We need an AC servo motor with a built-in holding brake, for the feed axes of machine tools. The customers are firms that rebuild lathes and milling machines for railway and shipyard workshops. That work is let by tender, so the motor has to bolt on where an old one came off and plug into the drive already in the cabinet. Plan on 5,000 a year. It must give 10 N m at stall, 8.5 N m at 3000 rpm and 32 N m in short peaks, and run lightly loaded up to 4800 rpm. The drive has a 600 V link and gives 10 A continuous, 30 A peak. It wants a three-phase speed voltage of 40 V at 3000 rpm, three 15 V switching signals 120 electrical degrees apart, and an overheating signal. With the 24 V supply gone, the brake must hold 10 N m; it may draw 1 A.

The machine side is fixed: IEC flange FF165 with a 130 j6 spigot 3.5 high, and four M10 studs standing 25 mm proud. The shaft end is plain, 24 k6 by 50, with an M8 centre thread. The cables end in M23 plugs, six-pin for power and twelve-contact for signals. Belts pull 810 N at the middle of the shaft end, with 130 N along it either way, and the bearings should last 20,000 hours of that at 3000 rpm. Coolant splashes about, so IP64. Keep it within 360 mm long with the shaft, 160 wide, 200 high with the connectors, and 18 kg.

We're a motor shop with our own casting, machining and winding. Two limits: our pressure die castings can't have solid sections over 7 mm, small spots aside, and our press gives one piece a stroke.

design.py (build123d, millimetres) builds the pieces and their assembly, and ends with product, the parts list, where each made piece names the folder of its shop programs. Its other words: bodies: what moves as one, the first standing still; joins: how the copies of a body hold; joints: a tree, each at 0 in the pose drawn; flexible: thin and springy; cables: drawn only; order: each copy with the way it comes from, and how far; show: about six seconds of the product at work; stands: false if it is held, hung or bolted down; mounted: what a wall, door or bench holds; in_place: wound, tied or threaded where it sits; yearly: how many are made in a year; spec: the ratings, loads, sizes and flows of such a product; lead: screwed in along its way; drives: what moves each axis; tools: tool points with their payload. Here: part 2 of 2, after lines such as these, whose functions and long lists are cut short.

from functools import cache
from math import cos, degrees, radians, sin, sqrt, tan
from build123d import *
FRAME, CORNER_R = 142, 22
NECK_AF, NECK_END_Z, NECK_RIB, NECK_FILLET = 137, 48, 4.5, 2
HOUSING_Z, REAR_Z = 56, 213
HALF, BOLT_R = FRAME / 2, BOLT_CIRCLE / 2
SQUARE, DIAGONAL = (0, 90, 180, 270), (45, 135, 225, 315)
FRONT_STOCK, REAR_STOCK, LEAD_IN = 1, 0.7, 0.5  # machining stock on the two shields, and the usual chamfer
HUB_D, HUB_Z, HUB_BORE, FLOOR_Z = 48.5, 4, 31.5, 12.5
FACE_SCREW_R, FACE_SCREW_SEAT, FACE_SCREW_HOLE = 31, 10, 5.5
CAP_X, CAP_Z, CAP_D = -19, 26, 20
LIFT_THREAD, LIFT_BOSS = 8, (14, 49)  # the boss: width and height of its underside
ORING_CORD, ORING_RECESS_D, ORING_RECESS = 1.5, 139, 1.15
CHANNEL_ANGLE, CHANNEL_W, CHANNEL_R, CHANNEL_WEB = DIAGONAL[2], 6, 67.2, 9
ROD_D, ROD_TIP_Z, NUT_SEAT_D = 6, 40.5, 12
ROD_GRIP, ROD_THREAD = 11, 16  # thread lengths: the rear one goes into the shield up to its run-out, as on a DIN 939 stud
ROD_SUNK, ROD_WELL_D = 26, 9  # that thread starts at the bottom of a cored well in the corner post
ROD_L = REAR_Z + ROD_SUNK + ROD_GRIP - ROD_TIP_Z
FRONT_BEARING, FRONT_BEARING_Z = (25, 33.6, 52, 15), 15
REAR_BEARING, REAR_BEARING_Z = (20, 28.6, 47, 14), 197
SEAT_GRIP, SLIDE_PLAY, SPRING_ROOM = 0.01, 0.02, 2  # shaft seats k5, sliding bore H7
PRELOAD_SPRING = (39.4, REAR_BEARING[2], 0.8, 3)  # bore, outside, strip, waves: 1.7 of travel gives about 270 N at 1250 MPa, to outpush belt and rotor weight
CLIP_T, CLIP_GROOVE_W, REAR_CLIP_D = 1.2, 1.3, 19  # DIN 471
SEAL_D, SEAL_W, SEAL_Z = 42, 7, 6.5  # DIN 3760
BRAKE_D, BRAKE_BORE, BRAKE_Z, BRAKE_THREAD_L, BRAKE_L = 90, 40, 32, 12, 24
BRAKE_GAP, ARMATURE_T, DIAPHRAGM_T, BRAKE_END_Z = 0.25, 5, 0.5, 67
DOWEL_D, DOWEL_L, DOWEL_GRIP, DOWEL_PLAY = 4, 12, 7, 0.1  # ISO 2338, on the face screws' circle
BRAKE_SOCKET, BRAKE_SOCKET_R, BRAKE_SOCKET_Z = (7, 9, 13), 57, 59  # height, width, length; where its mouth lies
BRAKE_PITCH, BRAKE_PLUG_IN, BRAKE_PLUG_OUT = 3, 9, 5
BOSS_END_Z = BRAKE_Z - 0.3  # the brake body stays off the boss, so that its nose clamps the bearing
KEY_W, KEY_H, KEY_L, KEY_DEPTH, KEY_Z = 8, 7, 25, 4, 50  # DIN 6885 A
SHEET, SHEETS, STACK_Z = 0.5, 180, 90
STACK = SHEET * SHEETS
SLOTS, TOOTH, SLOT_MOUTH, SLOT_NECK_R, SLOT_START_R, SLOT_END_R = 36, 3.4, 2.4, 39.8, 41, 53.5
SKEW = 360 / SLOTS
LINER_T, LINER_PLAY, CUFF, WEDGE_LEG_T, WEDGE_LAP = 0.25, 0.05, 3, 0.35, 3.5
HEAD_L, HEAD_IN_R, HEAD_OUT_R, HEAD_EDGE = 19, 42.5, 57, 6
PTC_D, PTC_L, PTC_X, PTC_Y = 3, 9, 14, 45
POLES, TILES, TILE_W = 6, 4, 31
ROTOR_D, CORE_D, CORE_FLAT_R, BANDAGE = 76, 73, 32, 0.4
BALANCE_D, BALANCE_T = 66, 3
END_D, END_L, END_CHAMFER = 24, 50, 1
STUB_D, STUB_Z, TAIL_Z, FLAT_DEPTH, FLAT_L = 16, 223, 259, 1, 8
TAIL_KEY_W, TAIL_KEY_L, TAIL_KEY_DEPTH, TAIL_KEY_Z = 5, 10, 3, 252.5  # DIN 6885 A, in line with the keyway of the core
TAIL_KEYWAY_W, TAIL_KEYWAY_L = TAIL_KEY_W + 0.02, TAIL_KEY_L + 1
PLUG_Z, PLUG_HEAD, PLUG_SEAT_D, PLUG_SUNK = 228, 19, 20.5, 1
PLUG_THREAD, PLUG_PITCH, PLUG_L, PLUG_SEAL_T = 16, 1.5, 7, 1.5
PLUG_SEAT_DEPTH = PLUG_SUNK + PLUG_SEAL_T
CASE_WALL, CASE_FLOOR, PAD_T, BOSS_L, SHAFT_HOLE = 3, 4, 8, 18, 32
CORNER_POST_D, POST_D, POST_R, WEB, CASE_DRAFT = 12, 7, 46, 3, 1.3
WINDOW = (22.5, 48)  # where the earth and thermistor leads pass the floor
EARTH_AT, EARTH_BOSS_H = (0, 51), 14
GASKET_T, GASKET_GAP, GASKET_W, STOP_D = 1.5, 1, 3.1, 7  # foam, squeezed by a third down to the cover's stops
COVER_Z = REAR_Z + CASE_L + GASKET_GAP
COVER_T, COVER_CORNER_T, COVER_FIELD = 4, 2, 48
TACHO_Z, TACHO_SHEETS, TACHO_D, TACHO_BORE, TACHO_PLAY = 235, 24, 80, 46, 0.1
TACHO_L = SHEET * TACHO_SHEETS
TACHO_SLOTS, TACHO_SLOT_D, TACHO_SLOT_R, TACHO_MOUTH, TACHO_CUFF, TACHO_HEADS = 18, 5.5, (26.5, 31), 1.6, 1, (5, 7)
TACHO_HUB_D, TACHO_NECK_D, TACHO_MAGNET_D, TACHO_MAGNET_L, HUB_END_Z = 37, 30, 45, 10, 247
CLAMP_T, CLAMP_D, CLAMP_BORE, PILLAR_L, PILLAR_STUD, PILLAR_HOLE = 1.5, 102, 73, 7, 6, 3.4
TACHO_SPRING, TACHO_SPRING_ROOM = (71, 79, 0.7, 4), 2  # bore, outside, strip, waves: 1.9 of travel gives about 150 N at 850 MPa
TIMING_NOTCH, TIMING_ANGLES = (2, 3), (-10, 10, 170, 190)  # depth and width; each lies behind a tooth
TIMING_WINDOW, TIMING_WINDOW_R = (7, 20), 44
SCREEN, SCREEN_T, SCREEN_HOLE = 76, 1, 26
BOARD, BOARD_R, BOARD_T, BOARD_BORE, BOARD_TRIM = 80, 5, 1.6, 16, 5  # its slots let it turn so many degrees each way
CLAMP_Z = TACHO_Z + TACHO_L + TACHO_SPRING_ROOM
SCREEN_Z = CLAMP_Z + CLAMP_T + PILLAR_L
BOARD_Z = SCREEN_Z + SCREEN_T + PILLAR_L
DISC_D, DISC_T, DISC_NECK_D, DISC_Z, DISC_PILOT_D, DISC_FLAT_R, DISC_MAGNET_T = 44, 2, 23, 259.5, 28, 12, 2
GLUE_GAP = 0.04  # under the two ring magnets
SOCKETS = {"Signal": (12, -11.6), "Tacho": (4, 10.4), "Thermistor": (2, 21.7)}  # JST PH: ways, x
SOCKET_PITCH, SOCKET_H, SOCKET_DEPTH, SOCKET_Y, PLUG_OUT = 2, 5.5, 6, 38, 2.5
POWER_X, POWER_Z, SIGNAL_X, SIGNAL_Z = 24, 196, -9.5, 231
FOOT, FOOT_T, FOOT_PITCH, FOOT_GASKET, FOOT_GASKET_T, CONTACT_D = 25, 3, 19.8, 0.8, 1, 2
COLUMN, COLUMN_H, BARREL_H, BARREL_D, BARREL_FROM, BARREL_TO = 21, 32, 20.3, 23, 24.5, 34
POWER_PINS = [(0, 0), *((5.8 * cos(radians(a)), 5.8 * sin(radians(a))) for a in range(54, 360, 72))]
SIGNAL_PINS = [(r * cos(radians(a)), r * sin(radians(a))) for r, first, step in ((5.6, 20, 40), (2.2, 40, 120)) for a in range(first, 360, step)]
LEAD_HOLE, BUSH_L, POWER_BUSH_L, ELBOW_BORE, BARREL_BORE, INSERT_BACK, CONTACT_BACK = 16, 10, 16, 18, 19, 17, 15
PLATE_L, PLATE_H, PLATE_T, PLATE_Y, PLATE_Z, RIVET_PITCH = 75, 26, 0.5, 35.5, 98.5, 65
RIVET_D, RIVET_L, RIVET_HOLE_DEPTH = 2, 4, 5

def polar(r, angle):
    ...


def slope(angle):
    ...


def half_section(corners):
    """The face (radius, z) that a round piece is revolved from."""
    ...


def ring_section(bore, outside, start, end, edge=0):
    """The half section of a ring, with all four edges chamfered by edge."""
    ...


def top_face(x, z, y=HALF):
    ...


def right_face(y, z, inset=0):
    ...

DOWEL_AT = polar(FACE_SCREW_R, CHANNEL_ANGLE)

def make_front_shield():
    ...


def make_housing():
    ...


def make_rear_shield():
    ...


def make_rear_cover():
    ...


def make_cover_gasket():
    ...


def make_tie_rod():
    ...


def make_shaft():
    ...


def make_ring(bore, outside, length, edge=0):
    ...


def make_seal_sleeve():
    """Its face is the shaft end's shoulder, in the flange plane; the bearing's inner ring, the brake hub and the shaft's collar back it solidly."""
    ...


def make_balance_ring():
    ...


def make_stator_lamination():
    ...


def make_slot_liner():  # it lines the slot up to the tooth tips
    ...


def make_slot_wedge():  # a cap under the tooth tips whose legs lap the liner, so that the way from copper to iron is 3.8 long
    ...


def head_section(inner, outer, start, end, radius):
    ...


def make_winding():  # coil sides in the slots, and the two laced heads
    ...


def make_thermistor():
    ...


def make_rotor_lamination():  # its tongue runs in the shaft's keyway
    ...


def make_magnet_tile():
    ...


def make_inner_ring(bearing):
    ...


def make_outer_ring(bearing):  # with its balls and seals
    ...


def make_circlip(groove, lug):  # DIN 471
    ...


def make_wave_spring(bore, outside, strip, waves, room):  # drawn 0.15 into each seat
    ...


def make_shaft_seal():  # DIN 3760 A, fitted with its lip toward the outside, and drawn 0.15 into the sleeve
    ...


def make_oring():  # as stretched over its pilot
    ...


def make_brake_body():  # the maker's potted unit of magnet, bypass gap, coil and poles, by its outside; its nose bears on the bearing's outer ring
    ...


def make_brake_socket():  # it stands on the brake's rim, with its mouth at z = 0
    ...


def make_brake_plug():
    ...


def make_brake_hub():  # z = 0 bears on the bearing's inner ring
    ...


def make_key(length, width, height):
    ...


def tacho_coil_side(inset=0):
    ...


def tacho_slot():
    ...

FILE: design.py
def make_tacho_lamination():  # a screwdriver in a notch of the rim turns the stack to time it
    with BuildPart() as lamination:
        with BuildSketch():
            Circle((TACHO_D - TACHO_PLAY) / 2)
            Circle(TACHO_BORE / 2, mode=Mode.SUBTRACT)
            with PolarLocations(0, TACHO_SLOTS):
                add(tacho_slot(), mode=Mode.SUBTRACT)
            with Locations(*[Rot(0, 0, angle) * Pos(TACHO_D / 2, 0) for angle in TIMING_ANGLES]):
                RectangleRounded(2 * TIMING_NOTCH[0], TIMING_NOTCH[1], 0.5, mode=Mode.SUBTRACT)
        extrude(amount=SHEET)
    return lamination.part


def make_tacho_liner():  # it lines the slot up to its mouth, and its cuffs keep the heads off the end sheets
    with BuildPart() as liner:
        with BuildSketch(Plane.XY.offset(-TACHO_CUFF)):
            add(tacho_coil_side(LINER_PLAY))
            add(tacho_coil_side(LINER_PLAY + LINER_T), mode=Mode.SUBTRACT)
            Rectangle(TACHO_SLOT_R[0], TACHO_MOUTH, align=(Align.MIN, Align.CENTER), mode=Mode.SUBTRACT)
        extrude(amount=TACHO_L + 2 * TACHO_CUFF)
    return liner.part


def make_tacho_winding():
    inner, outer = TACHO_BORE / 2 + 0.5, TACHO_SLOT_R[1] + TACHO_SLOT_D / 2 + 1
    with BuildPart() as winding:
        revolve(head_section(inner, outer, -TACHO_CUFF, -TACHO_HEADS[0], 2), Axis.Z)
        revolve(head_section(inner, outer, TACHO_L + TACHO_CUFF, TACHO_L + TACHO_HEADS[1], 2), Axis.Z)
        with BuildSketch(Plane.XY.offset(-TACHO_CUFF)):
            with PolarLocations(0, TACHO_SLOTS):
                add(tacho_coil_side(LINER_PLAY + LINER_T))
        extrude(amount=TACHO_L + 2 * TACHO_CUFF)
    return winding.part


TACHO_MAGNET_Z = TACHO_Z + (TACHO_L - TACHO_MAGNET_L) / 2


def tacho_hub_contour():
    """The hub's outside (radius, z): neck, collar and magnet seat."""
    neck, seat, collar = TACHO_NECK_D / 2, TACHO_HUB_D / 2 - GLUE_GAP, TACHO_HUB_D / 2 + 2
    shoulder, length = TACHO_MAGNET_Z - STUB_Z, HUB_END_Z - STUB_Z
    return [(neck - LEAD_IN, 0), (neck, LEAD_IN), (neck, shoulder - 2), (collar, shoulder - 2), (collar, shoulder), (seat, shoulder), (seat, length - LEAD_IN), (seat - LEAD_IN, length)]


def make_tacho_hub():
    bore, length = STUB_D / 2, HUB_END_Z - STUB_Z
    with BuildPart() as hub:
        revolve(half_section([(bore, LEAD_IN), (bore + LEAD_IN, 0), *tacho_hub_contour(), (bore, length)]), Axis.Z)
        with Locations(right_face(0, PLUG_Z - STUB_Z, HALF - TACHO_NECK_D / 2)):
            Hole(4 / 2, TACHO_NECK_D / 2 - 4)
    return hub.part


def position_rotor_contour():
    """The position rotor's outside (radius, z): neck, disc and the magnet's pilot."""
    neck, disc, pilot, front = DISC_NECK_D / 2, DISC_D / 2, DISC_PILOT_D / 2 - GLUE_GAP, DISC_Z - HUB_END_Z
    back = front + DISC_T
    return [(neck - LEAD_IN, 0), (neck, LEAD_IN), (neck, front), (disc, front), (disc, back), (pilot, back), (pilot, back + 0.7), (pilot - 0.3, back + 1)]


def make_position_rotor():  # keyed to the shaft; its screw clamps it and the tachogenerator hub against the shaft's shoulder
    bore, depth, contour = STUB_D / 2, TAIL_Z - HUB_END_Z + 1, position_rotor_contour()
    with BuildPart() as rotor:
        revolve(half_section([(bore, LEAD_IN), (bore + LEAD_IN, 0), *contour, (5.5 / 2, contour[-1][1]), (5.5 / 2, depth), (bore, depth)]), Axis.Z)
        # Keyway through the neck's wall, and in line with it the flat that clocks the magnet
        with BuildSketch():
            Rectangle(DISC_NECK_D, TAIL_KEYWAY_W, align=(Align.MAX, Align.CENTER))
        extrude(amount=TAIL_KEYWAY_L, mode=Mode.SUBTRACT)
        with BuildSketch(Plane.XY.offset(DISC_Z + DISC_T - HUB_END_Z)):
            with Locations((GLUE_GAP - DISC_FLAT_R, 0)):
                Rectangle(DISC_D, DISC_D, align=(Align.MAX, Align.CENTER))
        extrude(amount=DISC_T, mode=Mode.SUBTRACT)
    return rotor.part


def make_position_magnet():  # the flat in its bore lies at the middle of a north pole
    with BuildSketch() as bore:
        Circle(DISC_PILOT_D / 2)
        with Locations((-DISC_FLAT_R, 0)):
            Rectangle(DISC_D, DISC_D, align=(Align.MAX, Align.CENTER), mode=Mode.SUBTRACT)
    with BuildPart() as magnet:
        with BuildSketch():
            Circle(DISC_D / 2)
            add(bore.sketch, mode=Mode.SUBTRACT)
        extrude(amount=DISC_MAGNET_T)
    return magnet.part


def make_clamp_ring():  # its two windows let a screwdriver into the notches of the stack
    with BuildPart() as ring:
        with BuildSketch():
            Circle(CLAMP_D / 2)
            Circle(CLAMP_BORE / 2, mode=Mode.SUBTRACT)
            with PolarLocations(POST_R, 4, DIAGONAL[0]):
                Circle(PILLAR_HOLE / 2, mode=Mode.SUBTRACT)
            with PolarLocations(TIMING_WINDOW_R, 2):
                RectangleRounded(*TIMING_WINDOW, 2, mode=Mode.SUBTRACT)
        extrude(amount=CLAMP_T)
    return ring.part


def make_shield_plate():  # keeps the tachogenerator's field from the Hall switches
    with BuildPart() as plate:
        with BuildSketch():
            RectangleRounded(SCREEN, SCREEN, BOARD_R)
            Circle(SCREEN_HOLE / 2, mode=Mode.SUBTRACT)
            with PolarLocations(POST_R, 4, DIAGONAL[0]):
                Circle(PILLAR_HOLE / 2, mode=Mode.SUBTRACT)
        extrude(amount=SCREEN_T)
    return plate.part


def make_hall_board():  # it is turned in its arc slots to trim the commutation
    trim = CenterArc((0, 0), POST_R, -BOARD_TRIM, 2 * BOARD_TRIM)
    with BuildPart() as board:
        with BuildSketch():
            RectangleRounded(BOARD, BOARD, BOARD_R)
            Circle(BOARD_BORE / 2, mode=Mode.SUBTRACT)
            with PolarLocations(0, 4, DIAGONAL[0]):
                SlotArc(trim.edge(), PILLAR_HOLE, mode=Mode.SUBTRACT)
        extrude(amount=BOARD_T)
    return board.part


def make_pillar():
    with BuildPart() as pillar:
        with BuildSketch():
            RegularPolygon(5.5 / 2, 6, major_radius=False)
        extrude(amount=PILLAR_L)
        Cylinder(3 / 2, PILLAR_STUD, align=(Align.CENTER, Align.CENTER, Align.MAX))
        with Locations((0, 0, PILLAR_L)):
            Hole(3 / 2, PILLAR_STUD - 0.2)
    return pillar.part


def plug_section(ways):
    """The keyed outline of a JST PH plug, across x and z."""
    with BuildSketch(Plane.XZ) as section:
        with Locations((0, SOCKET_H / 2)):
            Rectangle(ways * SOCKET_PITCH + 1.6, 3.4)
        with Locations((0, SOCKET_H / 2 + 1.9)):
            Rectangle(2, 0.5)
    return section.sketch


def make_socket(ways):  # its mouth is at y = 0
    with BuildPart() as socket:
        Box(ways * SOCKET_PITCH + 3.9, SOCKET_DEPTH, SOCKET_H, align=(Align.CENTER, Align.MAX, Align.MIN))
        extrude(plug_section(ways), SOCKET_DEPTH - 1.5, mode=Mode.SUBTRACT)
    return socket.part


def make_plug(ways):
    with BuildPart() as plug:
        extrude(plug_section(ways), SOCKET_DEPTH - 1.5)
        extrude(plug_section(ways), -PLUG_OUT)
    return plug.part


LUG_T, LUG_L, LUG_BARREL, LUG_WASHER_T = 0.8, 14, 4.4, 0.5  # DIN 46237 ring terminal and DIN 137 washer


def make_earth_lug():
    with BuildPart() as lug:
        with BuildSketch():
            Circle(4)
            Rectangle(LUG_L - 5, 3, align=(Align.MIN, Align.CENTER))
            Circle(4.3 / 2, mode=Mode.SUBTRACT)
        extrude(amount=LUG_T)
        with BuildSketch(Plane.YZ.offset(LUG_L)):
            with Locations((0, LUG_BARREL / 2)):
                Circle(LUG_BARREL / 2)
        extrude(amount=-7)
    return lug.part


def foot_outline():
    with BuildSketch() as foot:
        RectangleRounded(FOOT, FOOT, 2.6)
        with GridLocations(FOOT_PITCH, FOOT_PITCH, 2, 2):
            Circle(2.7 / 2, mode=Mode.SUBTRACT)
    return foot.sketch


BARREL_PLANE = Plane((0, 0, BARREL_H), (1, 0, 0), (0, 1, 0))


def make_connector_shell():
    """Stands on its gasket, 0.8 above z = 0; its barrel points along +y."""
    foot_top, neck = FOOT_GASKET + FOOT_T, BARREL_D / 2 - 1.2
    with BuildPart() as shell:
        with BuildSketch(Plane.XY.offset(foot_top)) as column:
            Rectangle(COLUMN, COLUMN)
            chamfer(column.vertices(), 5)
        extrude(amount=COLUMN_H - foot_top)
        fillet(shell.faces().sort_by(Axis.Z)[-1].edges(), 0.8)
        with BuildSketch(BARREL_PLANE):
            Circle(neck)
        extrude(amount=BARREL_FROM)
        with BuildSketch(BARREL_PLANE.offset(BARREL_FROM)):
            Circle(neck + 0.6)
        extrude(amount=-6)
        with BuildSketch():
            with GridLocations(FOOT_PITCH, FOOT_PITCH, 2, 2):
                Circle(2.5)
        extrude(amount=COLUMN_H, mode=Mode.SUBTRACT)
        extrude(Pos(0, 0, FOOT_GASKET) * foot_outline(), FOOT_T)
        # The elbow's passage
        with BuildSketch():
            Circle(ELBOW_BORE / 2)
        extrude(amount=BARREL_H + ELBOW_BORE / 2 + 0.5, mode=Mode.SUBTRACT)
        with BuildSketch(BARREL_PLANE.offset(2)):
            SlotOverall(ELBOW_BORE, 14, rotation=90)
        extrude(amount=BARREL_FROM, mode=Mode.SUBTRACT)
        with BuildSketch(BARREL_PLANE.offset(CONTACT_BACK - 1.5)):
            Circle(BARREL_BORE / 2)
        extrude(amount=BARREL_FROM, mode=Mode.SUBTRACT)
    return shell.part


def make_connector_gasket():
    with BuildPart() as gasket:
        extrude(Pos(0, 0, (FOOT_GASKET - FOOT_GASKET_T) / 2) * foot_outline(), FOOT_GASKET_T)
        Hole(ELBOW_BORE / 2, 2)
    return gasket.part


def make_lead_bush(length):  # keeps the leads from the metal
    bore, r, collar = LEAD_HOLE / 2 - 0.5, LEAD_HOLE / 2, ELBOW_BORE / 2 - 0.2
    with BuildPart() as bush:
        revolve(half_section([(bore, -length), (r - 0.2, -length), (r, 1 - length), (r, 0), (collar, 0), (collar, 0.8), (bore, 0.8, 0.6)]), Axis.Z)
    return bush.part


def make_connector_barrel():
    r, bore = BARREL_D / 2, BARREL_BORE / 2
    with BuildPart() as barrel:
        revolve(half_section([(bore, BARREL_FROM), (r, BARREL_FROM), (r, BARREL_TO - 3.5), (r - 0.9, BARREL_TO - 2.8), (r - 0.9, BARREL_TO), (bore, BARREL_TO)]), Axis.Z)
    return barrel.part


def make_insert(pins, recess, shroud=0):
    """The insulator; the power connector's has a shroud round its pins."""
    with BuildPart() as insert:
        with BuildSketch(Plane.XY.offset(INSERT_BACK)):
            Circle(BARREL_BORE / 2)
            with Locations(*[(x, -y) for x, y in pins]):
                Circle(CONTACT_D / 2, mode=Mode.SUBTRACT)
        extrude(amount=BARREL_TO - recess - INSERT_BACK)
        if shroud:
            revolve(ring_section(BARREL_BORE - 2 * shroud, BARREL_BORE, BARREL_TO - recess, BARREL_TO), Axis.Z)
    return insert.part


def make_contact(socket=0):
    with BuildPart() as contact:
        with Locations((0, 0, CONTACT_BACK)):
            Cylinder(CONTACT_D / 2, BARREL_TO - 1 - CONTACT_BACK, align=(Align.CENTER, Align.CENTER, Align.MIN))
        fillet(contact.edges().sort_by(Axis.Z)[-1], 0.2 if socket else 0.8)
        if socket:
            with Locations((0, 0, BARREL_TO - 1)):
                Hole(socket / 2, 6)
    return contact.part


def make_rating_plate():
    with BuildPart() as plate:
        with BuildSketch():
            RectangleRounded(PLATE_L, PLATE_H, 0.5)
            with GridLocations(RIVET_PITCH, 0, 2, 1):
                Circle(RIVET_D / 2 + 0.1, mode=Mode.SUBTRACT)
        extrude(amount=PLATE_T)
    return plate.part


def make_rivet():  # ISO 8746 grooved pin with a round head
    with BuildPart() as rivet:
        revolve(half_section([(0, -RIVET_L), (RIVET_D / 2 - 0.2, -RIVET_L), (RIVET_D / 2, 0.5 - RIVET_L), (RIVET_D / 2, 0), (1.85, 0), (1.85, 1.3, 1.2), (0, 1.3)]), Axis.Z)
    return rivet.part


def make_slotted_plug():
    with BuildPart() as plug:
        revolve(half_section([(0, -PLUG_L), (PLUG_THREAD / 2 - 0.8, -PLUG_L), (PLUG_THREAD / 2, 0.8 - PLUG_L), (PLUG_THREAD / 2, 0), (PLUG_HEAD / 2, 0), (PLUG_HEAD / 2, 2.2, 1.2), (0, 2.2)]), Axis.Z)
        with BuildSketch(Plane.XY.offset(2.2)):
            Rectangle(12, 1.6)
        extrude(amount=-1.6, mode=Mode.SUBTRACT)
    return plug.part


def make_red_cap():
    """A push-in cap whose edge is turned up to lift it by."""
    # Its stem grips the crests of the thread; it is drawn at the major diameter
    r = CAP_D / 2
    with BuildPart() as cap:
        extrude(half_section([(r, 0), (r, 0.6), (-3, 0.6, 5), (-r, 4.2), (-r, 3.5), (-3.2, 0, 5.6)]), r, both=True)
        Cylinder(r, 12, mode=Mode.INTERSECT)
        revolve(half_section([(2.6, 0.3), (2.6, -6), (LIFT_THREAD / 2 - 0.5, -6), (LIFT_THREAD / 2, -5), (LIFT_THREAD / 2, 0), (2.8, 0.3)]), Axis.Z)
    return cap.part


def make_screw(d, length, head_d, head_h, key, crown=0):
    """A socket screw; with crown, a button or pan head."""
    tip = 0.12 * d
    with BuildPart() as screw:
        revolve(half_section([(0, -length), (d / 2 - tip, -length), (d / 2, tip - length), (d / 2, 0), (head_d / 2, 0), (head_d / 2, head_h, crown or 0.4), (0, head_h)]), Axis.Z)
        with BuildSketch(Plane.XY.offset(head_h)):
            RegularPolygon(key / 2, 6, major_radius=False)
        extrude(amount=-0.55 * head_h, mode=Mode.SUBTRACT)
    return screw.part


def make_dowel():
    with BuildPart() as dowel:
        Cylinder(DOWEL_D / 2, DOWEL_L, align=(Align.CENTER, Align.CENTER, Align.MIN))
        chamfer(dowel.edges().filter_by(GeomType.CIRCLE), 0.4)
    return dowel.part


SET_SCREW_L, NUT_H = 8, 5.2


def make_set_screw():
    with BuildPart() as screw:
        Cylinder(4 / 2, SET_SCREW_L, align=(Align.CENTER, Align.CENTER, Align.MAX))
        chamfer(screw.edges().sort_by(Axis.Z)[0], 0.48)
        with BuildSketch():
            RegularPolygon(1, 6, major_radius=False)
        extrude(amount=-2.3, mode=Mode.SUBTRACT)
    return screw.part


def make_nut():
    with BuildPart() as nut:
        with BuildSketch():
            RegularPolygon(5, 6, major_radius=False)
        extrude(amount=NUT_H)
        revolve(half_section([(ROD_D / 2, 0), (4.9, 0), (6, 0.65), (6, NUT_H - 0.65), (4.9, NUT_H), (ROD_D / 2, NUT_H)]), Axis.Z, mode=Mode.INTERSECT)
    return nut.part


# The motor lies on its side with the shaft toward -y
MOTOR = Location(Plane((0, 0, HALF), (-1, 0, 0), (0, 1, 0)))
FLIP = Rot(0, 180, 0)


def at(z, x=0, y=0, turn=0):
    return MOTOR * Pos(x, y, z) * Rot(0, 0, turn)


def around(r, z, angles=DIAGONAL):
    return [at(z, *polar(r, a)) for a in angles]


def on(plane):
    return MOTOR * Location(plane)


POWER, SIGNAL = on(top_face(POWER_X, POWER_Z)), on(top_face(SIGNAL_X, SIGNAL_Z))
BARREL = Location(BARREL_PLANE)
FOOT_HOLES = [Pos(x * FOOT_PITCH / 2, y * FOOT_PITCH / 2, FOOT_GASKET + FOOT_T) for x in (-1, 1) for y in (-1, 1)]
ARMATURE_Z = BRAKE_Z + BRAKE_L + BRAKE_GAP
BRAKE_SOCKET_AT = at(BRAKE_SOCKET_Z, *polar(BRAKE_SOCKET_R, CHANNEL_ANGLE), CHANNEL_ANGLE)
SOCKET_AT = {name: at(BOARD_Z, x, SOCKET_Y) * FLIP for name, (_, x) in SOCKETS.items()}

if __name__ == "__main__":
    stator_lamination, rotor_lamination, tacho_lamination = make_stator_lamination(), make_rotor_lamination(), make_tacho_lamination()
    liner, wedge, tacho_liner, tile, balance_ring = make_slot_liner(), make_slot_wedge(), make_tacho_liner(), make_magnet_tile(), make_balance_ring()
    tie_rod, nut, oring, pillar, rivet = make_tie_rod(), make_nut(), make_oring(), make_pillar(), make_rivet()
    face_screw, cover_screw = make_screw(5, 30, 8.5, 5, 4), make_screw(4, 10, 7.6, 2.2, 2.5, 1.8)
    board_screw, foot_screw = make_screw(3, 6, 5.7, 1.65, 2, 1.4), make_screw(2.5, 8, 4.7, 1.4, 1.5, 1.15)
    shell, barrel, foot_gasket = make_connector_shell(), make_connector_barrel(), make_connector_gasket()
    power_pin, signal_contact, lead_bush = make_contact(), make_contact(1), make_lead_bush(BUSH_L)
    assembly = Compound(children=[
        at(HOUSING_Z) * make_housing(),  # Housing-1
        at(0) * make_front_shield(),  # Front shield-1
        at(REAR_Z) * make_rear_shield(),  # Rear shield-1
        at(COVER_Z) * make_rear_cover(),  # Rear cover-1
        at(COVER_Z - (GASKET_GAP + GASKET_T) / 2) * make_cover_gasket(),  # Cover gasket-1
        *[place * cover_screw for place in around(BOLT_R, COVER_Z + COVER_CORNER_T)],  # Cover screw
        *[place * tie_rod for place in around(BOLT_R, ROD_TIP_Z)],  # Tie rod
        *[place * nut for place in around(BOLT_R, NECK_END_Z - NUT_H)],  # Nut
        *[at(z) * oring for z in (HOUSING_Z + ORING_RECESS / 2, REAR_Z - ORING_RECESS / 2)],  # Joint ring
        *[at(STACK_Z + k * SHEET, turn=SKEW * ((k + 0.5) / SHEETS - 0.5)) * stator_lamination for k in range(SHEETS)],  # Stator lamination
        *[at(STACK_Z, turn=k * 360 / SLOTS) * liner for k in range(SLOTS)],  # Slot liner
        *[at(STACK_Z, turn=k * 360 / SLOTS) * wedge for k in range(SLOTS)],  # Slot wedge
        at(STACK_Z) * make_winding(),  # Stator winding-1
        at(STACK_Z + STACK + HEAD_L, PTC_X, PTC_Y) * make_thermistor(),  # Thermistor-1
        at(0) * make_shaft(),  # Shaft-1
        *[at(STACK_Z + k * SHEET) * rotor_lamination for k in range(SHEETS)],  # Rotor lamination
        *[at(z) * balance_ring for z in (STACK_Z - BALANCE_T, STACK_Z + STACK)],  # Balance ring
        *[at(STACK_Z + k * STACK / TILES, turn=pole * 360 / POLES) * tile for k in range(TILES) for pole in range(POLES)],  # Magnet tile
        at(STACK_Z) * make_ring(ROTOR_D, ROTOR_D + 2 * BANDAGE, STACK),  # Bandage-1
        at(FRONT_BEARING_Z) * make_inner_ring(FRONT_BEARING),  # Front bearing inner-1
        at(FRONT_BEARING_Z) * make_outer_ring(FRONT_BEARING),  # Front bearing outer-1
        at(REAR_BEARING_Z) * make_inner_ring(REAR_BEARING),  # Rear bearing inner-1
        at(REAR_BEARING_Z) * make_outer_ring(REAR_BEARING),  # Rear bearing outer-1
        at(REAR_BEARING_Z + REAR_BEARING[3]) * make_circlip(REAR_CLIP_D, 4),  # Rear circlip-1
        at(REAR_BEARING_Z + REAR_BEARING[3]) * make_wave_spring(*PRELOAD_SPRING, SPRING_ROOM),  # Wave spring-1
        at(0) * make_seal_sleeve(),  # Seal sleeve-1
        at(SEAL_Z + SEAL_W) * FLIP * make_shaft_seal(),  # Shaft seal-1
        at(BRAKE_Z) * make_brake_body(),  # Brake body-1
        BRAKE_SOCKET_AT * make_brake_socket(),  # Brake socket-1
        BRAKE_SOCKET_AT * make_brake_plug(),  # Brake plug-1
        at(BOSS_END_Z - DOWEL_GRIP, *DOWEL_AT) * make_dowel(),  # Brake dowel-1
        at(ARMATURE_Z) * make_ring(42, BRAKE_D, ARMATURE_T),  # Brake armature-1
        at(ARMATURE_Z + ARMATURE_T) * make_ring(46, 78, DIAPHRAGM_T),  # Brake diaphragm-1
        at(FRONT_BEARING_Z + FRONT_BEARING[3]) * make_brake_hub(),  # Brake hub-1
        on(right_face(0, KEY_Z, HALF - FRONT_BEARING[0] / 2 + KEY_DEPTH)) * make_key(KEY_L, KEY_W, KEY_H),  # Key-1
        *[place * FLIP * face_screw for place in around(FACE_SCREW_R, FLOOR_Z, SQUARE)],  # Face screw
        at(STUB_Z) * make_tacho_hub(),  # Tacho hub-1
        at(TACHO_MAGNET_Z) * make_ring(TACHO_HUB_D, TACHO_MAGNET_D, TACHO_MAGNET_L),  # Tacho magnet-1
        on(right_face(0, PLUG_Z, HALF - STUB_D / 2 + FLAT_DEPTH - SET_SCREW_L)) * make_set_screw(),  # Set screw-1
        *[at(TACHO_Z + k * SHEET) * tacho_lamination for k in range(TACHO_SHEETS)],  # Tacho lamination
        *[at(TACHO_Z, turn=k * 360 / TACHO_SLOTS) * tacho_liner for k in range(TACHO_SLOTS)],  # Tacho liner
        at(TACHO_Z) * make_tacho_winding(),  # Tacho winding-1
        at(TACHO_Z + TACHO_L) * make_wave_spring(*TACHO_SPRING, TACHO_SPRING_ROOM),  # Tacho spring-1
        at(CLAMP_Z) * make_clamp_ring(),  # Clamp ring-1
        *[place * pillar for z in (CLAMP_Z + CLAMP_T, SCREEN_Z + SCREEN_T) for place in around(POST_R, z)],  # Pillar
        at(SCREEN_Z) * make_shield_plate(),  # Shield plate-1
        at(HUB_END_Z) * make_position_rotor(),  # Position rotor-1
        on(right_face(0, TAIL_KEY_Z, HALF - STUB_D / 2 + TAIL_KEY_DEPTH)) * make_key(TAIL_KEY_L, TAIL_KEY_W, TAIL_KEY_W),  # Tail key-1
        at(DISC_Z + DISC_T) * make_position_magnet(),  # Position magnet-1
        at(DISC_Z + DISC_T + 1) * make_screw(5, 14, 8.5, 5, 4),  # Tail screw-1
        at(BOARD_Z + BOARD_T) * FLIP * make_hall_board(),  # Hall board-1
        *[place * board_screw for place in around(POST_R, BOARD_Z + BOARD_T)],  # Board screw
        SOCKET_AT["Signal"] * make_socket(SOCKETS["Signal"][0]),  # Signal socket-1
        SOCKET_AT["Signal"] * make_plug(SOCKETS["Signal"][0]),  # Signal plug-1
        SOCKET_AT["Tacho"] * make_socket(SOCKETS["Tacho"][0]),  # Tacho socket-1
        SOCKET_AT["Tacho"] * make_plug(SOCKETS["Tacho"][0]),  # Tacho plug-1
        SOCKET_AT["Thermistor"] * make_socket(SOCKETS["Thermistor"][0]),  # Thermistor socket-1
        SOCKET_AT["Thermistor"] * make_plug(SOCKETS["Thermistor"][0]),  # Thermistor plug-1
        at(REAR_Z + EARTH_BOSS_H, *EARTH_AT) * make_earth_lug(),  # Earth lug-1
        at(REAR_Z + EARTH_BOSS_H + LUG_T, *EARTH_AT) * make_ring(4.3, 9, LUG_WASHER_T),  # Earth washer-1
        at(REAR_Z + EARTH_BOSS_H + LUG_T + LUG_WASHER_T, *EARTH_AT) * make_screw(4, 8, 7, 4, 3),  # Earth screw-1
        *[place * lead_bush for place in (SIGNAL, at(REAR_Z + CASE_FLOOR, *WINDOW))],  # Lead bush
        POWER * make_lead_bush(POWER_BUSH_L),  # Power lead bush-1
        POWER * shell,  # Power connector shell-1
        POWER * foot_gasket,  # Power connector gasket-1
        POWER * BARREL * barrel,  # Power connector barrel-1
        POWER * BARREL * make_insert(POWER_PINS, 3.5, 0.8),  # Power connector insert-1
        *[POWER * BARREL * Pos(x, -y) * power_pin for x, y in POWER_PINS],  # Power pin
        SIGNAL * shell,  # Signal connector shell-1
        SIGNAL * foot_gasket,  # Signal connector gasket-1
        SIGNAL * BARREL * barrel,  # Signal connector barrel-1
        SIGNAL * BARREL * make_insert(SIGNAL_PINS, 3),  # Signal connector insert-1
        *[SIGNAL * BARREL * Pos(x, -y) * signal_contact for x, y in SIGNAL_PINS],  # Signal contact
        *[foot * hole * foot_screw for foot in (POWER, SIGNAL) for hole in FOOT_HOLES],  # Foot screw
        on(right_face(PLATE_Y, PLATE_Z)) * make_rating_plate(),  # Rating plate-1

        *[on(right_face(PLATE_Y, PLATE_Z + side * RIVET_PITCH / 2, -PLATE_T)) * rivet for side in (-1, 1)],  # Rivet
        on(right_face(0, PLUG_Z, PLUG_SEAT_DEPTH)) * make_ring(PLUG_THREAD + 0.2, 19.9, PLUG_SEAL_T),  # Plug seal washer-1
        on(right_face(0, PLUG_Z, PLUG_SUNK)) * Rot(0, 0, 30) * make_slotted_plug(),  # Slotted plug-1
        on(top_face(CAP_X, CAP_Z, NECK_AF / 2)) * make_red_cap(),  # Red cap-1
    ])


def lead(d, colour, *corners):
    """A lead that runs straight from corner to corner and bends at just over three diameters."""
    points = [(MOTOR * Pos(c)).position for c in corners]
    ways = [(b - a).normalized() for a, b in zip(points, points[1:])]
    through = [(points[0], ways[0])]
    for corner, before, after in zip(points[1:], ways, ways[1:]):
        setback = 3.1 * d * slope(before.get_angle(after) / 2)
        through += [(corner - before * setback, before), (corner + after * setback, after)]
    through.append((points[-1], ways[-1]))
    return {"d": d, "finish": f"{colour} plastic", "through": [["frame", list(p), list(way)] for p, way in through]}


def from_power_pin(k):
    """From the back of a power pin into the elbow, and the line on which its lead goes down."""
    x, rise = POWER_PINS[k]
    y = HALF + BARREL_H + rise
    return (POWER_X + x, y, POWER_Z - CONTACT_BACK), (POWER_X + x, y, POWER_Z + rise)


HEAD_END_Z = STACK_Z + STACK + HEAD_L
POWER_LEAD_D, BRAKE_LEAD_D = 2.7, 1.5


def arc(r, z, start, end):
    """Corners along a circle behind the winding head, clockwise from the angle start to end."""
    return [(*polar(r, angle), z) for angle in range(start, end - 1, -15)]


def phase_lead(k, colour, lean, start, end):
    """It lies in an arc on the winding head, so many degrees round its edge; drawn straight, that gives 40 mm to work with at the connector."""
    pin, (x, y, z) = from_power_pin(k)
    (rise, out), (end_rise, end_out) = polar(HEAD_EDGE + POWER_LEAD_D / 2 + 0.5, lean), polar(HEAD_EDGE, lean)
    r, station = HEAD_OUT_R - HEAD_EDGE, HEAD_END_Z - HEAD_EDGE
    return lead(POWER_LEAD_D, colour, pin, (x, y, z), (x, sqrt((r + out) ** 2 - x**2), z), *arc(r + out, station + rise, start, end), (*polar(r + end_out, end - 15), station + end_rise))


def earth_lead():
    pin, (x, y, z) = from_power_pin(0)
    lug_z = REAR_Z + EARTH_BOSS_H + LUG_BARREL / 2
    return lead(POWER_LEAD_D, "green", pin, (x, y, z), (x, EARTH_AT[1] + 2, z), (WINDOW[0], EARTH_AT[1], REAR_Z - 3), (WINDOW[0], EARTH_AT[1], lug_z), (EARTH_AT[0] + LUG_L, EARTH_AT[1], lug_z))


def brake_lead(k, colour, side):
    """Its loop behind the winding head pays out 60 mm through the channel, for the plug to be reached with the front shield drawn off."""
    pin, (x, y, z) = from_power_pin(k)
    over_head, channel, loop_z = HEAD_OUT_R + 5.5 + 0.8 * side, CHANNEL_R - 1.1, HEAD_END_Z + 7
    run = [(over_head, loop_z, 1), (over_head, STACK_Z + STACK + 14, 1), (channel, STACK_Z + STACK + 3, 1), (channel, STACK_Z - 5, 1), (over_head, STACK_Z - 14, 1),
           (BRAKE_SOCKET_R, STACK_Z - HEAD_L - 3, BRAKE_PITCH / 2), (BRAKE_SOCKET_R, BRAKE_SOCKET_Z + BRAKE_PLUG_OUT, BRAKE_PITCH / 2)]
    way_out = [(x, sqrt((HEAD_OUT_R + 2.3) ** 2 - x**2), z), (*polar(over_head - 2, 60), z - 3), (*polar(over_head, 45), HEAD_END_Z - 9), (*polar(over_head, 30), HEAD_END_Z)]
    return lead(BRAKE_LEAD_D, colour, pin, (x, y, z), *way_out, *arc(over_head, loop_z, 15, -120),
                *[(*polar(r, CHANNEL_ANGLE - side * degrees(apart / r)), station) for r, station, apart in run])


PLUG_Y, PLUG_MID_Z = SOCKET_Y + PLUG_OUT, BOARD_Z - SOCKET_H / 2


def signal_lead():
    x, top = SOCKETS["Signal"][1], HALF + BARREL_H
    return lead(4.5, "grey", (x, PLUG_Y, PLUG_MID_Z), (x, 55, PLUG_MID_Z), (SIGNAL_X, 55, SIGNAL_Z), (SIGNAL_X, top, SIGNAL_Z), (SIGNAL_X, top, SIGNAL_Z - CONTACT_BACK))


def tacho_lead(way, colour):
    x, z, head = SOCKETS["Tacho"][1] + (way - 1.5) * SOCKET_PITCH, CLAMP_Z + 3, TACHO_SLOT_R[1] + TACHO_SLOT_D / 2 + 1
    return lead(1.1, colour, (x, sqrt(head**2 - x**2), z), (x, 47, z), (x, 47, PLUG_MID_Z), (x, PLUG_Y, PLUG_MID_Z))


def thermistor_lead(side):
    y, x = PTC_Y + side * 0.6, SOCKETS["Thermistor"][1] + side * SOCKET_PITCH / 2
    return lead(1.1, "blue", (PTC_X, y, HEAD_END_Z), (PTC_X, y, HEAD_END_Z + 2.5), (x, y, REAR_Z - 6), (x, y, TACHO_Z - 2), (x, 48.5, TACHO_Z + 7), (x, 48.5, PLUG_MID_Z), (x, PLUG_Y, PLUG_MID_Z))


def copies(name, count, first=1):
    return [f"{name}-{k}" for k in range(first, first + count)]


def thread(male, d, pitch, start, end, x=0, y=0):
    return {"male": male, "d": d, "pitch": pitch, "from": [x, y, start], "to": [x, y, end]}


def put(names, way, travel):
    return {"put": [names] if isinstance(names, str) else names, "from": way, "travel": travel}


def stacked(sheets):
    return [{"put": sheets[:1]}, *[put(sheet, REAR, 5) for sheet in sheets[1:]]]


FRONT, REAR, ABOVE, RIGHT = [0, -1, 0], [0, 1, 0], [0, 0, 1], [1, 0, 0]
AXIS_AT = [0, 0, HALF]
PAINT = "#74737c paint"
STATOR_SHEETS, ROTOR_SHEETS, TACHO_STACK = copies("Stator lamination", SHEETS), copies("Rotor lamination", SHEETS), copies("Tacho lamination", TACHO_SHEETS)
LINERS, WEDGES, MAGNETS = copies("Slot liner", SLOTS), copies("Slot wedge", SLOTS), copies("Magnet tile", POLES * TILES)
TACHO_LINERS = copies("Tacho liner", TACHO_SLOTS)
BRAKE_FIXED, BRAKE_TURNING = ["Brake body-1", "Brake socket-1"], ["Brake armature-1", "Brake diaphragm-1", "Brake hub-1"]
POWER_PARTS = [*(f"Power connector {part}-1" for part in ("shell", "gasket", "barrel", "insert")), *copies("Power pin", len(POWER_PINS))]
SIGNAL_PARTS = [*(f"Signal connector {part}-1" for part in ("shell", "gasket", "barrel", "insert")), *copies("Signal contact", len(SIGNAL_PINS))]
BRAKE, ARMATURE = "permanent-magnet holding brake 90 mm, 12 N m, 24 V 21.3 W: field part with 2-way socket", "armature with diaphragm and hub, for the 90 mm holding brake"
FIXED_BEARING = "deep-groove ball bearing 6205 E-2RS C3, 25 x 52 x 15, reinforced ball set, C 17.6 kN, sealed and greased for life"
POWER_UNIT, SIGNAL_UNIT = "angled power connector M23, 6 pins, 630 V 30 A", "angled signal connector M23, 12 contacts, 160 V 7 A"

product = {
    "name": "AC servo motor with holding brake, 10 N m, 3000 rpm",
    "yearly": 5000,
    "pieces": {
        "Housing": {"folder": "housing", "material": "aluminium 6063-T6", "finish": PAINT},
        "Front shield": {"folder": "front_shield", "material": "aluminium A356", "finish": "#96939a aluminium", "inside": PAINT},
        "Rear shield": {"folder": "rear_shield", "material": "aluminium A380", "finish": PAINT,
                        "threads": [thread(False, ROD_D, 1, ROD_SUNK, ROD_SUNK + ROD_GRIP + 2, *polar(BOLT_R, a)) for a in DIAGONAL]},
        "Rear cover": {"folder": "rear_cover", "material": "aluminium A380", "finish": PAINT},
        # The gasket is closed-cell NBR sponge
        "Cover gasket": {"folder": "cover_gasket", "material": "foam", "finish": "#74737c rubber"},
        # The rods are zinc plated; their tips, which are all that shows, are painted with the assembled motor
        "Tie rod": {"folder": "tie_rod", "material": "steel C45", "finish": PAINT,
                    "threads": [thread(True, ROD_D, 1, 0, ROD_THREAD), thread(True, ROD_D, 1, ROD_L - ROD_GRIP, ROD_L)]},
        "Shaft": {"folder": "shaft", "material": "steel C45", "finish": "steel"},
        "Seal sleeve": {"folder": "seal_sleeve", "material": "bearing steel 100Cr6", "finish": "steel"},
        "Balance ring": {"folder": "balance_ring", "material": "stainless steel 303", "finish": "stainless steel"},
        # The three laminations have an insulating phosphate coat; the two stators carry alternating flux, and are fully annealed electrical steel
        "Stator lamination": {"folder": "stator_lamination", "material": "electrical steel M400-50A", "finish": "steel"},
        "Rotor lamination": {"folder": "rotor_lamination", "material": "steel DC01", "finish": "steel"},
        "Tacho lamination": {"folder": "tacho_lamination", "material": "electrical steel M400-50A", "finish": "steel"},
        "Tacho hub": {"folder": "tacho_hub", "material": "free-cutting steel 11SMnPb30", "finish": "blackened steel"},
        "Position rotor": {"folder": "position_rotor", "material": "free-cutting steel 11SMnPb30", "finish": "blackened steel"},
        "Clamp ring": {"folder": "clamp_ring", "material": "steel DC01", "finish": "zinc steel"},
        "Shield plate": {"folder": "shield_plate", "material": "steel DC01", "finish": "zinc steel"},
        "Hall board": {"folder": "hall_board", "material": "FR4", "finish": "green plastic"},
        "Rating plate": {"folder": "rating_plate", "material": "aluminium 5052-H32", "finish": "aluminium"},
        # 18 coils of 20 turns in star: 120 turns a phase give 367 V at 3000 rpm and 1.17 N m/A
        # Each phase belt fills two neighbouring slots, and one belt is centred on each index groove
        "Stator winding": {"bought": "enamelled copper wire 2 x 0.9 mm, class F, wound and impregnated in the stator: 3 phases, 367 V 8.6 A",
                           "material": "copper", "finish": "copper", "grams": 1550},
        # 180 turns a phase in 0.78 T give 40 V at 3000 rpm; the samarium-cobalt ring loses only 0.03 % a kelvin
        "Tacho winding": {"bought": "enamelled copper wire 0.5 mm, wound in the tachogenerator stator: 3 phases, 40 V", "material": "copper", "finish": "copper", "grams": 95},
        "Slot liner": {"bought": "slot liner, aramid paper 0.25 x 96", "material": "aramid paper", "finish": "#e6dcb4 plastic", "grams": 0.7},
        "Tacho liner": {"bought": "slot liner, aramid paper 0.25 x 14", "material": "aramid paper", "finish": "#e6dcb4 plastic", "grams": 0.08},
        "Slot wedge": {"bought": "slot wedge, U profile in glass polyester 4.7 x 96", "material": "glass laminate", "finish": "#b9a663 plastic", "grams": 1},
        "Thermistor": {"bought": "PTC thermistor DIN 44081, 155 C", "finish": "black plastic", "grams": 0.5},
        "Magnet tile": {"bought": "samarium-cobalt magnet tile 31 x 22.5 x 6, SmCo5, Br 0.90 T", "material": "samarium-cobalt", "finish": "#55565a plastic", "grams": 28.5},
        "Bandage": {"bought": "glass-fibre banding tape 0.2 x 10, two layers", "material": "glass fibre", "finish": "#cdbf86 plastic", "grams": 16},
        "Tacho magnet": {"bought": "ring magnet 45 x 37 x 10, six poles", "material": "samarium-cobalt", "finish": "#55565a plastic", "grams": 43},
        "Position magnet": {"bought": "ring magnet 44 x 28 x 2, six poles on its face, index flat in its bore", "material": "ferrite", "finish": "#3a3a3c plastic", "grams": 9},
        "Front bearing inner": {"bought": FIXED_BEARING, "material": "bearing steel 100Cr6", "finish": "steel", "grams": 35},
        "Front bearing outer": {"bought": FIXED_BEARING, "material": "bearing steel 100Cr6", "finish": "steel", "grams": 95},
        "Rear bearing inner": {"bought": "BEARING 6204"},
        "Rear bearing outer": {"bought": "BEARING 6204"},
        "Rear circlip": {"bought": "circlip DIN 471 20 x 1.2", "material": "spring steel", "finish": "blackened steel", "grams": 1.3, "flexible": True},
        "Wave spring": {"bought": "wave spring 39.4 x 47 x 0.8, gap type that clings in its bore, 3 waves, 3.7 high when free, 270 N +-10 % at 2",
                        "material": "spring steel", "finish": "blackened steel", "grams": 3.2, "flexible": True},
        "Tacho spring": {"bought": "wave spring washer 71 x 79 x 0.7, 4 waves, 3.9 high when free, 150 N at 2", "material": "spring steel", "finish": "blackened steel", "grams": 5.2, "flexible": True},
        "Plug seal washer": {"bought": "sealing washer DIN 7603 A 16 x 20 x 1.5", "material": "aluminium", "finish": PAINT, "grams": 0.4},
        "Shaft seal": {"bought": "radial shaft seal DIN 3760 A 30 x 42 x 7", "material": "rubber FKM", "finish": "#4a3328 rubber", "grams": 9},
        "Joint ring": {"bought": "ORING 132x1.5"},
        "Brake body": {"bought": BRAKE, "material": "steel", "finish": "zinc steel", "grams": 840,
                       "threads": [thread(False, 5, 0.8, 0, BRAKE_THREAD_L, *polar(FACE_SCREW_R, a)) for a in SQUARE]},
        "Brake socket": {"bought": BRAKE, "material": "PA6-GF30", "finish": "black plastic", "grams": 1.2},
        "Brake plug": {"bought": "keyed plug with latch, 2 ways, 3 mm pitch, 5 A, 125 C", "material": "PA6-GF30", "finish": "black plastic", "grams": 0.6},
        "Brake dowel": {"bought": "ISO2338 4x12"},
        "Brake armature": {"bought": ARMATURE, "material": "steel", "finish": "steel", "grams": 195},
        "Brake diaphragm": {"bought": ARMATURE, "material": "spring steel", "finish": "blackened steel", "grams": 12},
        "Brake hub": {"bought": ARMATURE, "material": "steel", "finish": "blackened steel", "grams": 250},
        "Key": {"bought": "parallel key DIN 6885 A 8 x 7 x 25", "material": "steel C45", "finish": "steel", "grams": 10},
        "Tail key": {"bought": "parallel key DIN 6885 A 5 x 5 x 10", "material": "steel C45", "finish": "steel", "grams": 1.8},
        # Tie rods, nuts and all screws but the earth screw are set with thread-locking compound, which no join lists
        "Nut": {"bought": "ISO4032 M6", "finish": PAINT},
        # The face screws bear straight on their spot faces, at 150 MPa, and are bought with a sealing coat under the head
        "Face screw": {"bought": "ISO4762 M5x30", "finish": "#bdb79a zinc steel"},
        "Tail screw": {"bought": "ISO4762 M5x14"},
        "Earth washer": {"bought": "DIN137 M4"},
        "Earth screw": {"bought": "ISO4762 M4x8"},
        "Cover screw": {"bought": "ISO7380 M4x10", "finish": PAINT},
        "Board screw": {"bought": "ISO7380 M3x6"},
        "Foot screw": {"bought": "ISO7380 M2.5x8", "finish": PAINT},
        "Set screw": {"bought": "ISO4026 M4x8"},
        "Pillar": {"bought": "hexagon pillar M3 x 7, male and female", "material": "brass", "finish": "brass", "grams": 1.5,
                   "threads": [thread(True, 3, 0.5, 0, -PILLAR_STUD), thread(False, 3, 0.5, PILLAR_L, PILLAR_L - PILLAR_STUD + 0.2)]},
        "Earth lug": {"bought": "ring terminal DIN 46237 M4, 2.5 mm2, earth", "material": "copper", "finish": "tin", "grams": 0.8},
        **{f"{name} socket": {"bought": f"JST PH socket, {ways} ways, side entry", "material": "PA6", "finish": "white plastic", "grams": 0.12 * ways} for name, (ways, _) in SOCKETS.items()},
        **{f"{name} plug": {"bought": f"JST PH plug, {ways} ways, keyed", "material": "PA6", "finish": "white plastic", "grams": 0.08 * ways} for name, (ways, _) in SOCKETS.items()},
        **{f"{name} connector {part}": {"bought": unit, "material": material, "finish": finish, "grams": grams} for name, unit in (("Power", POWER_UNIT), ("Signal", SIGNAL_UNIT))
           for part, material, finish, grams in (("shell", "zinc", PAINT, 46), ("gasket", "rubber NBR", "#55545c rubber", 0.4),
                                                 ("barrel", "zinc", "#a3adb3 paint", 7), ("insert", "PBT-GF30 V0", "black plastic", 4))},
        "Lead bush": {"bought": "insulating cable bush for a 16 mm hole", "material": "PA6", "finish": "black plastic", "grams": 0.3},
        "Power lead bush": {"bought": "insulating cable bush for a 16 mm hole, 16 long", "material": "PA6", "finish": "black plastic", "grams": 0.5},
        "Power pin": {"bought": POWER_UNIT, "material": "brass", "finish": "brass", "grams": 0.5},
        "Signal contact": {"bought": SIGNAL_UNIT, "material": "brass", "finish": "brass", "grams": 0.4},
        "Rivet": {"bought": "grooved drive pin ISO 8746 2 x 4", "material": "steel", "finish": "zinc steel", "grams": 0.2},
        "Slotted plug": {"bought": "slotted blanking plug M16 x 1.5", "material": "brass", "finish": PAINT, "grams": 12, "threads": [thread(True, PLUG_THREAD, PLUG_PITCH, 0, -PLUG_L)]},
        "Red cap": {"bought": "push-in cap for an M8 thread", "material": "PP", "finish": "#e8493f plastic", "grams": 0.4},
    },
    "bodies": {
        "frame": ["Housing-1"],
        "rotor": ["Shaft-1", *ROTOR_SHEETS, *copies("Balance ring", 2), *MAGNETS, "Bandage-1", "Front bearing inner-1", "Rear bearing inner-1",
                  "Rear circlip-1", "Seal sleeve-1", *BRAKE_TURNING, "Key-1", "Tail key-1",
                  "Tacho hub-1", "Tacho magnet-1", "Set screw-1", "Position rotor-1", "Position magnet-1", "Tail screw-1"],
    },
    "joins": [
        # The stator's sheets are glued with class F epoxy as they are stacked, since a weld would burn their coat and short them; the pack is shrunk into the housing, heated to 160 C
        *[[a, b, "glue"] for a, b in zip(STATOR_SHEETS, STATOR_SHEETS[1:])],
        *[[sheet, "Housing-1", "press"] for sheet in STATOR_SHEETS],
        *[[piece, "Stator winding-1", "glue"] for piece in (*LINERS, *WEDGES, "Thermistor-1")],
        *[[liner, STATOR_SHEETS[0], "glue"] for liner in LINERS],
        # The rotor's sheets are glued into one pack likewise; the balance rings are shrunk on at 180 C, so that they don't score its seat
        *[[a, b, "glue"] for a, b in zip(ROTOR_SHEETS, ROTOR_SHEETS[1:])],
        *[[piece, "Shaft-1", "press"] for piece in (*ROTOR_SHEETS, *copies("Balance ring", 2), "Front bearing inner-1", "Rear bearing inner-1", "Seal sleeve-1", "Key-1", "Tail key-1")],
        *[[tile, ROTOR_SHEETS[k // POLES * SHEETS // TILES + 1], "glue"] for k, tile in enumerate(MAGNETS)],
        *[["Bandage-1", tile, "glue"] for tile in MAGNETS],
        ["Rear circlip-1", "Shaft-1", "snap"], ["Brake dowel-1", "Front shield-1", "press"],
        # The seal's rubber case, the plugs' catches, the rivets' ridges and the bushes are oversize as sold, and drawn as fitted
        ["Shaft seal-1", "Front shield-1", "press"],
        *[[f"{name} plug-1", f"{name} socket-1", "press"] for name in (*SOCKETS, "Brake")],
        *[[rivet, "Housing-1", "press"] for rivet in copies("Rivet", 2)],
        ["Power lead bush-1", "Housing-1", "press"], ["Lead bush-1", "Rear shield-1", "press"], ["Lead bush-2", "Rear shield-1", "press"], ["Red cap-1", "Front shield-1", "press"],
        # The tachogenerator's sheets are glued too; the stack is turned to time it, and its spring then holds over 1 N m
        # Its magnet is magnetised after bonding, in a fixture that takes its angle from the set screw's hole
        *[[a, b, "glue"] for a, b in zip(TACHO_STACK, TACHO_STACK[1:])],
        *[[liner, piece, "glue"] for liner in TACHO_LINERS for piece in ("Tacho winding-1", TACHO_STACK[0])],
        ["Tacho magnet-1", "Tacho hub-1", "glue"], ["Position magnet-1", "Position rotor-1", "glue"],
        *[[f"{name} socket-1", "Hall board-1", "solder"] for name in SOCKETS],
    ],
    "joints": [{"name": "shaft", "type": "hinge", "on": "frame", "moves": "rotor", "at": AXIS_AT, "axis": REAR}],
    # 10 N m is the continuous torque at stall; it falls to 8.5 at the rated 3000 rpm, and the motor may run up to 4800
    "drives": [{"joint": "shaft", "by": ["Stator winding-1", "Magnet tile-1"], "rated": 10, "peak": 32, "speed": 3000 * 6, "brake": True}],
    "tools": [{"on": "Shaft-1", "at": [0, -END_L / 2, HALF], "payload_kg": 82}],
    # All rails come from the drive in its cabinet, which also holds the stop circuit and the brake's relay and varistor.
    # Motor: 600 V link, 8.6 A at stall, 28 A peak; power pins U, V, W of 30 A, three leads of 2.5 mm2 to the winding.
    # Earth: centre power pin, 2.5 mm2 to the lug under its own screw in the rear shield.
    # Brake: 24 V, 0.89 A, released when fed; two power pins, two leads of 0.5 mm2 along the housing's channel to the plug in the brake's socket.
    # Hall switches: 15 V, 50 mA; signal contacts, 12-core lead to the board's signal socket, which returns the three Hall signals.
    # Tachogenerator: gives 40 V; three phases and star point, four leads to the board's tacho socket, on through the 12-core lead.
    # Thermistor: the drive's PTC input; two leads to the board's thermistor socket, on through the 12-core lead.
    "cables": [
        phase_lead(2, "black", 0, 45, -105), phase_lead(1, "brown", 25, 45, -90), phase_lead(5, "grey", 80, 45, -75), earth_lead(),
        brake_lead(3, "red", -1), brake_lead(4, "blue", 1),
        signal_lead(), *[tacho_lead(way, colour) for way, colour in enumerate(("red", "yellow", "white", "black"))], thermistor_lead(-1), thermistor_lead(1),
    ],
    "order": [
        {"put": ["Housing-1"]},
        # The sheets are stacked to length on a mandrel, whose helical blade in one slot gives the skew; coils and wedges are drawn in together
        {"group": "stator", "steps": [
            *stacked(STATOR_SHEETS),
            {**put(LINERS, REAR, STACK + 2 * CUFF), "lead": STACK * 360 / SKEW, "at": AXIS_AT},
            {**put(WEDGES, REAR, STACK + 2 * CUFF), "lead": STACK * 360 / SKEW, "at": AXIS_AT},
            {"put": ["Stator winding-1"], "in_place": "wound"},
            put("Thermistor-1", REAR, 15),
        ]},
        # The brake leads are laid in the open channel first; the fixture clocks the stator by its grooves
        put("@stator", REAR, 160),
        # With both ends open, the six leads come out through the bush and are crimped and clicked into the insert; their loops are then laid on the winding head
        put("Power lead bush-1", ABOVE, 20), put(POWER_PARTS, ABOVE, 20), put(copies("Foot screw", 4), ABOVE, 40),
        {"group": "rotor with front shield", "steps": [
            {"put": ["Shaft-1"]},
            put("Balance ring-1", REAR, 175),
            {"group": "rotor core", "steps": stacked(ROTOR_SHEETS)},
            put("@rotor core", REAR, 175),
            put("Balance ring-2", REAR, 80),
            *[put(tile, [-cos(radians(k * 360 / POLES)), 0, sin(radians(k * 360 / POLES))], 15) for k, tile in enumerate(MAGNETS)],
            {"put": ["Bandage-1"], "in_place": "wound"},
            put("Key-1", RIGHT, 15),
            put(BRAKE_TURNING, FRONT, 120),
            put(["Rear bearing inner-1", "Rear bearing outer-1"], REAR, 65),
            put("Rear circlip-1", REAR, 50),
            # Seal, sleeve, bearing and brake body go into the open shield, in view; the brake is centred by its nose and clocked by the dowel
            {"group": "front shield", "steps": [
                {"put": ["Front shield-1"]}, put("Brake dowel-1", REAR, 45), put("Shaft seal-1", REAR, 60), put("Seal sleeve-1", REAR, 70),
                put(["Front bearing inner-1", "Front bearing outer-1"], REAR, 55), put(BRAKE_FIXED, REAR, 40), put(copies("Face screw", 4), FRONT, 50),
                put("Joint ring-1", REAR, 15), put("Red cap-1", ABOVE, 15),
            ]},
            # The press bears on the sleeve, which pushes the inner ring, so no force passes the balls
            put("@front shield", FRONT, 115),
            # The plug goes in when the shield is 50 short of the housing; once it is home, the loop is drawn back from the open rear end
            put("Brake plug-1", REAR, 12),
        ]},
        put("@rotor with front shield", FRONT, 205),
        # The rods are gripped by their plain shanks and run in to the end of their threads; the earth and thermistor leads pass the window as the shield comes on
        {"group": "rear shield", "steps": [{"put": ["Rear shield-1"]}, put("Wave spring-1", FRONT, 25), put("Joint ring-2", FRONT, 25), put("Lead bush-2", REAR, 60), put(copies("Tie rod", 4), FRONT, 45)]},
        put("@rear shield", REAR, 180),
        *[{"put": [nut], "path": [[0, -12, 0], [-30 * cos(radians(a)), 0, 30 * sin(radians(a))]]} for nut, a in zip(copies("Nut", 4), DIAGONAL)],
        put("Earth lug-1", REAR, 50), put("Earth washer-1", REAR, 50), put("Earth screw-1", REAR, 55),
        {"group": "tacho rotor", "steps": [{"put": ["Tacho hub-1"]}, put("Tacho magnet-1", REAR, 15)]},
        put("@tacho rotor", REAR, 50),
        put("Set screw-1", RIGHT, 70),
        {"put": ["Tail key-1"], "path": [[10, 0, 0], [0, 25, 0]]},
        {"group": "tacho stator", "steps": [*stacked(TACHO_STACK), put(TACHO_LINERS, REAR, TACHO_L + 2 * TACHO_CUFF), {"put": ["Tacho winding-1"], "in_place": "wound"}]},
        put("@tacho stator", REAR, 45), put("Tacho spring-1", REAR, 30),
        put("Clamp ring-1", REAR, 25), put(copies("Pillar", 4), REAR, 30), put("Shield plate-1", REAR, 20), put(copies("Pillar", 4, 5), REAR, 20),
        {"group": "position rotor", "steps": [{"put": ["Position rotor-1"]}, put("Position magnet-1", REAR, 10)]},
        put("@position rotor", REAR, 25), put("Tail screw-1", REAR, 25),
        {"group": "board", "steps": [{"put": ["Hall board-1"]}, put([f"{name} socket-1" for name in SOCKETS], FRONT, 10)]},
        put("@board", REAR, 15), put(copies("Board screw", 4), REAR, 15),
        put("Lead bush-1", ABOVE, 15), put(SIGNAL_PARTS, ABOVE, 20), put(copies("Foot screw", 4, 5), ABOVE, 40),
        {"put": [f"{name} plug-1" for name in SOCKETS], "path": [[0, 0, 10], [0, 20, 0]]},
        # Timing: with the shaft driven, the board is turned in its slots and the tachogenerator by its notches until both match the induced voltage; then the board screws are tightened
        put("Cover gasket-1", REAR, 10), put("Rear cover-1", REAR, 15), put(copies("Cover screw", 4), REAR, 20),
        put("Plug seal washer-1", RIGHT, 10), put("Slotted plug-1", RIGHT, 15), put("Rating plate-1", RIGHT, 10), put(copies("Rivet", 2), RIGHT, 10),
    ],
    "show": [{"move": {"shaft": 720}, "seconds": 1.5}, {"move": {"shaft": 900}, "seconds": 2, "steady": True}, {"move": {"shaft": -360}, "seconds": 1.5}, {"move": {"shaft": 0}, "seconds": 1}],
    "stands": False,
    "mounted": ["Front shield-1"],
    "spec": {
        # 367 V is the motor winding's; the brake's 24 V and the board's 15 V are separate supplies, and the tachogenerator's 40 V is an output
        "grams": 15000, "size": [FRAME, 325, 175], "volts": 367, "watts": 2700, "ip": 64,
        "mates": [["Front shield-1", "PCD 165"], ["Shaft-1", "M8"]],
        "loads": [{"on": "Shaft-1", "newtons": 810, "way": [0, 0, -1], "at": [0, -END_L / 2, HALF]},
                  {"on": "Shaft-1", "newtons": 130, "way": REAR, "at": [0, -END_L, HALF]},
                  {"joint": "shaft", "newton_metres": 32}],
    },
}
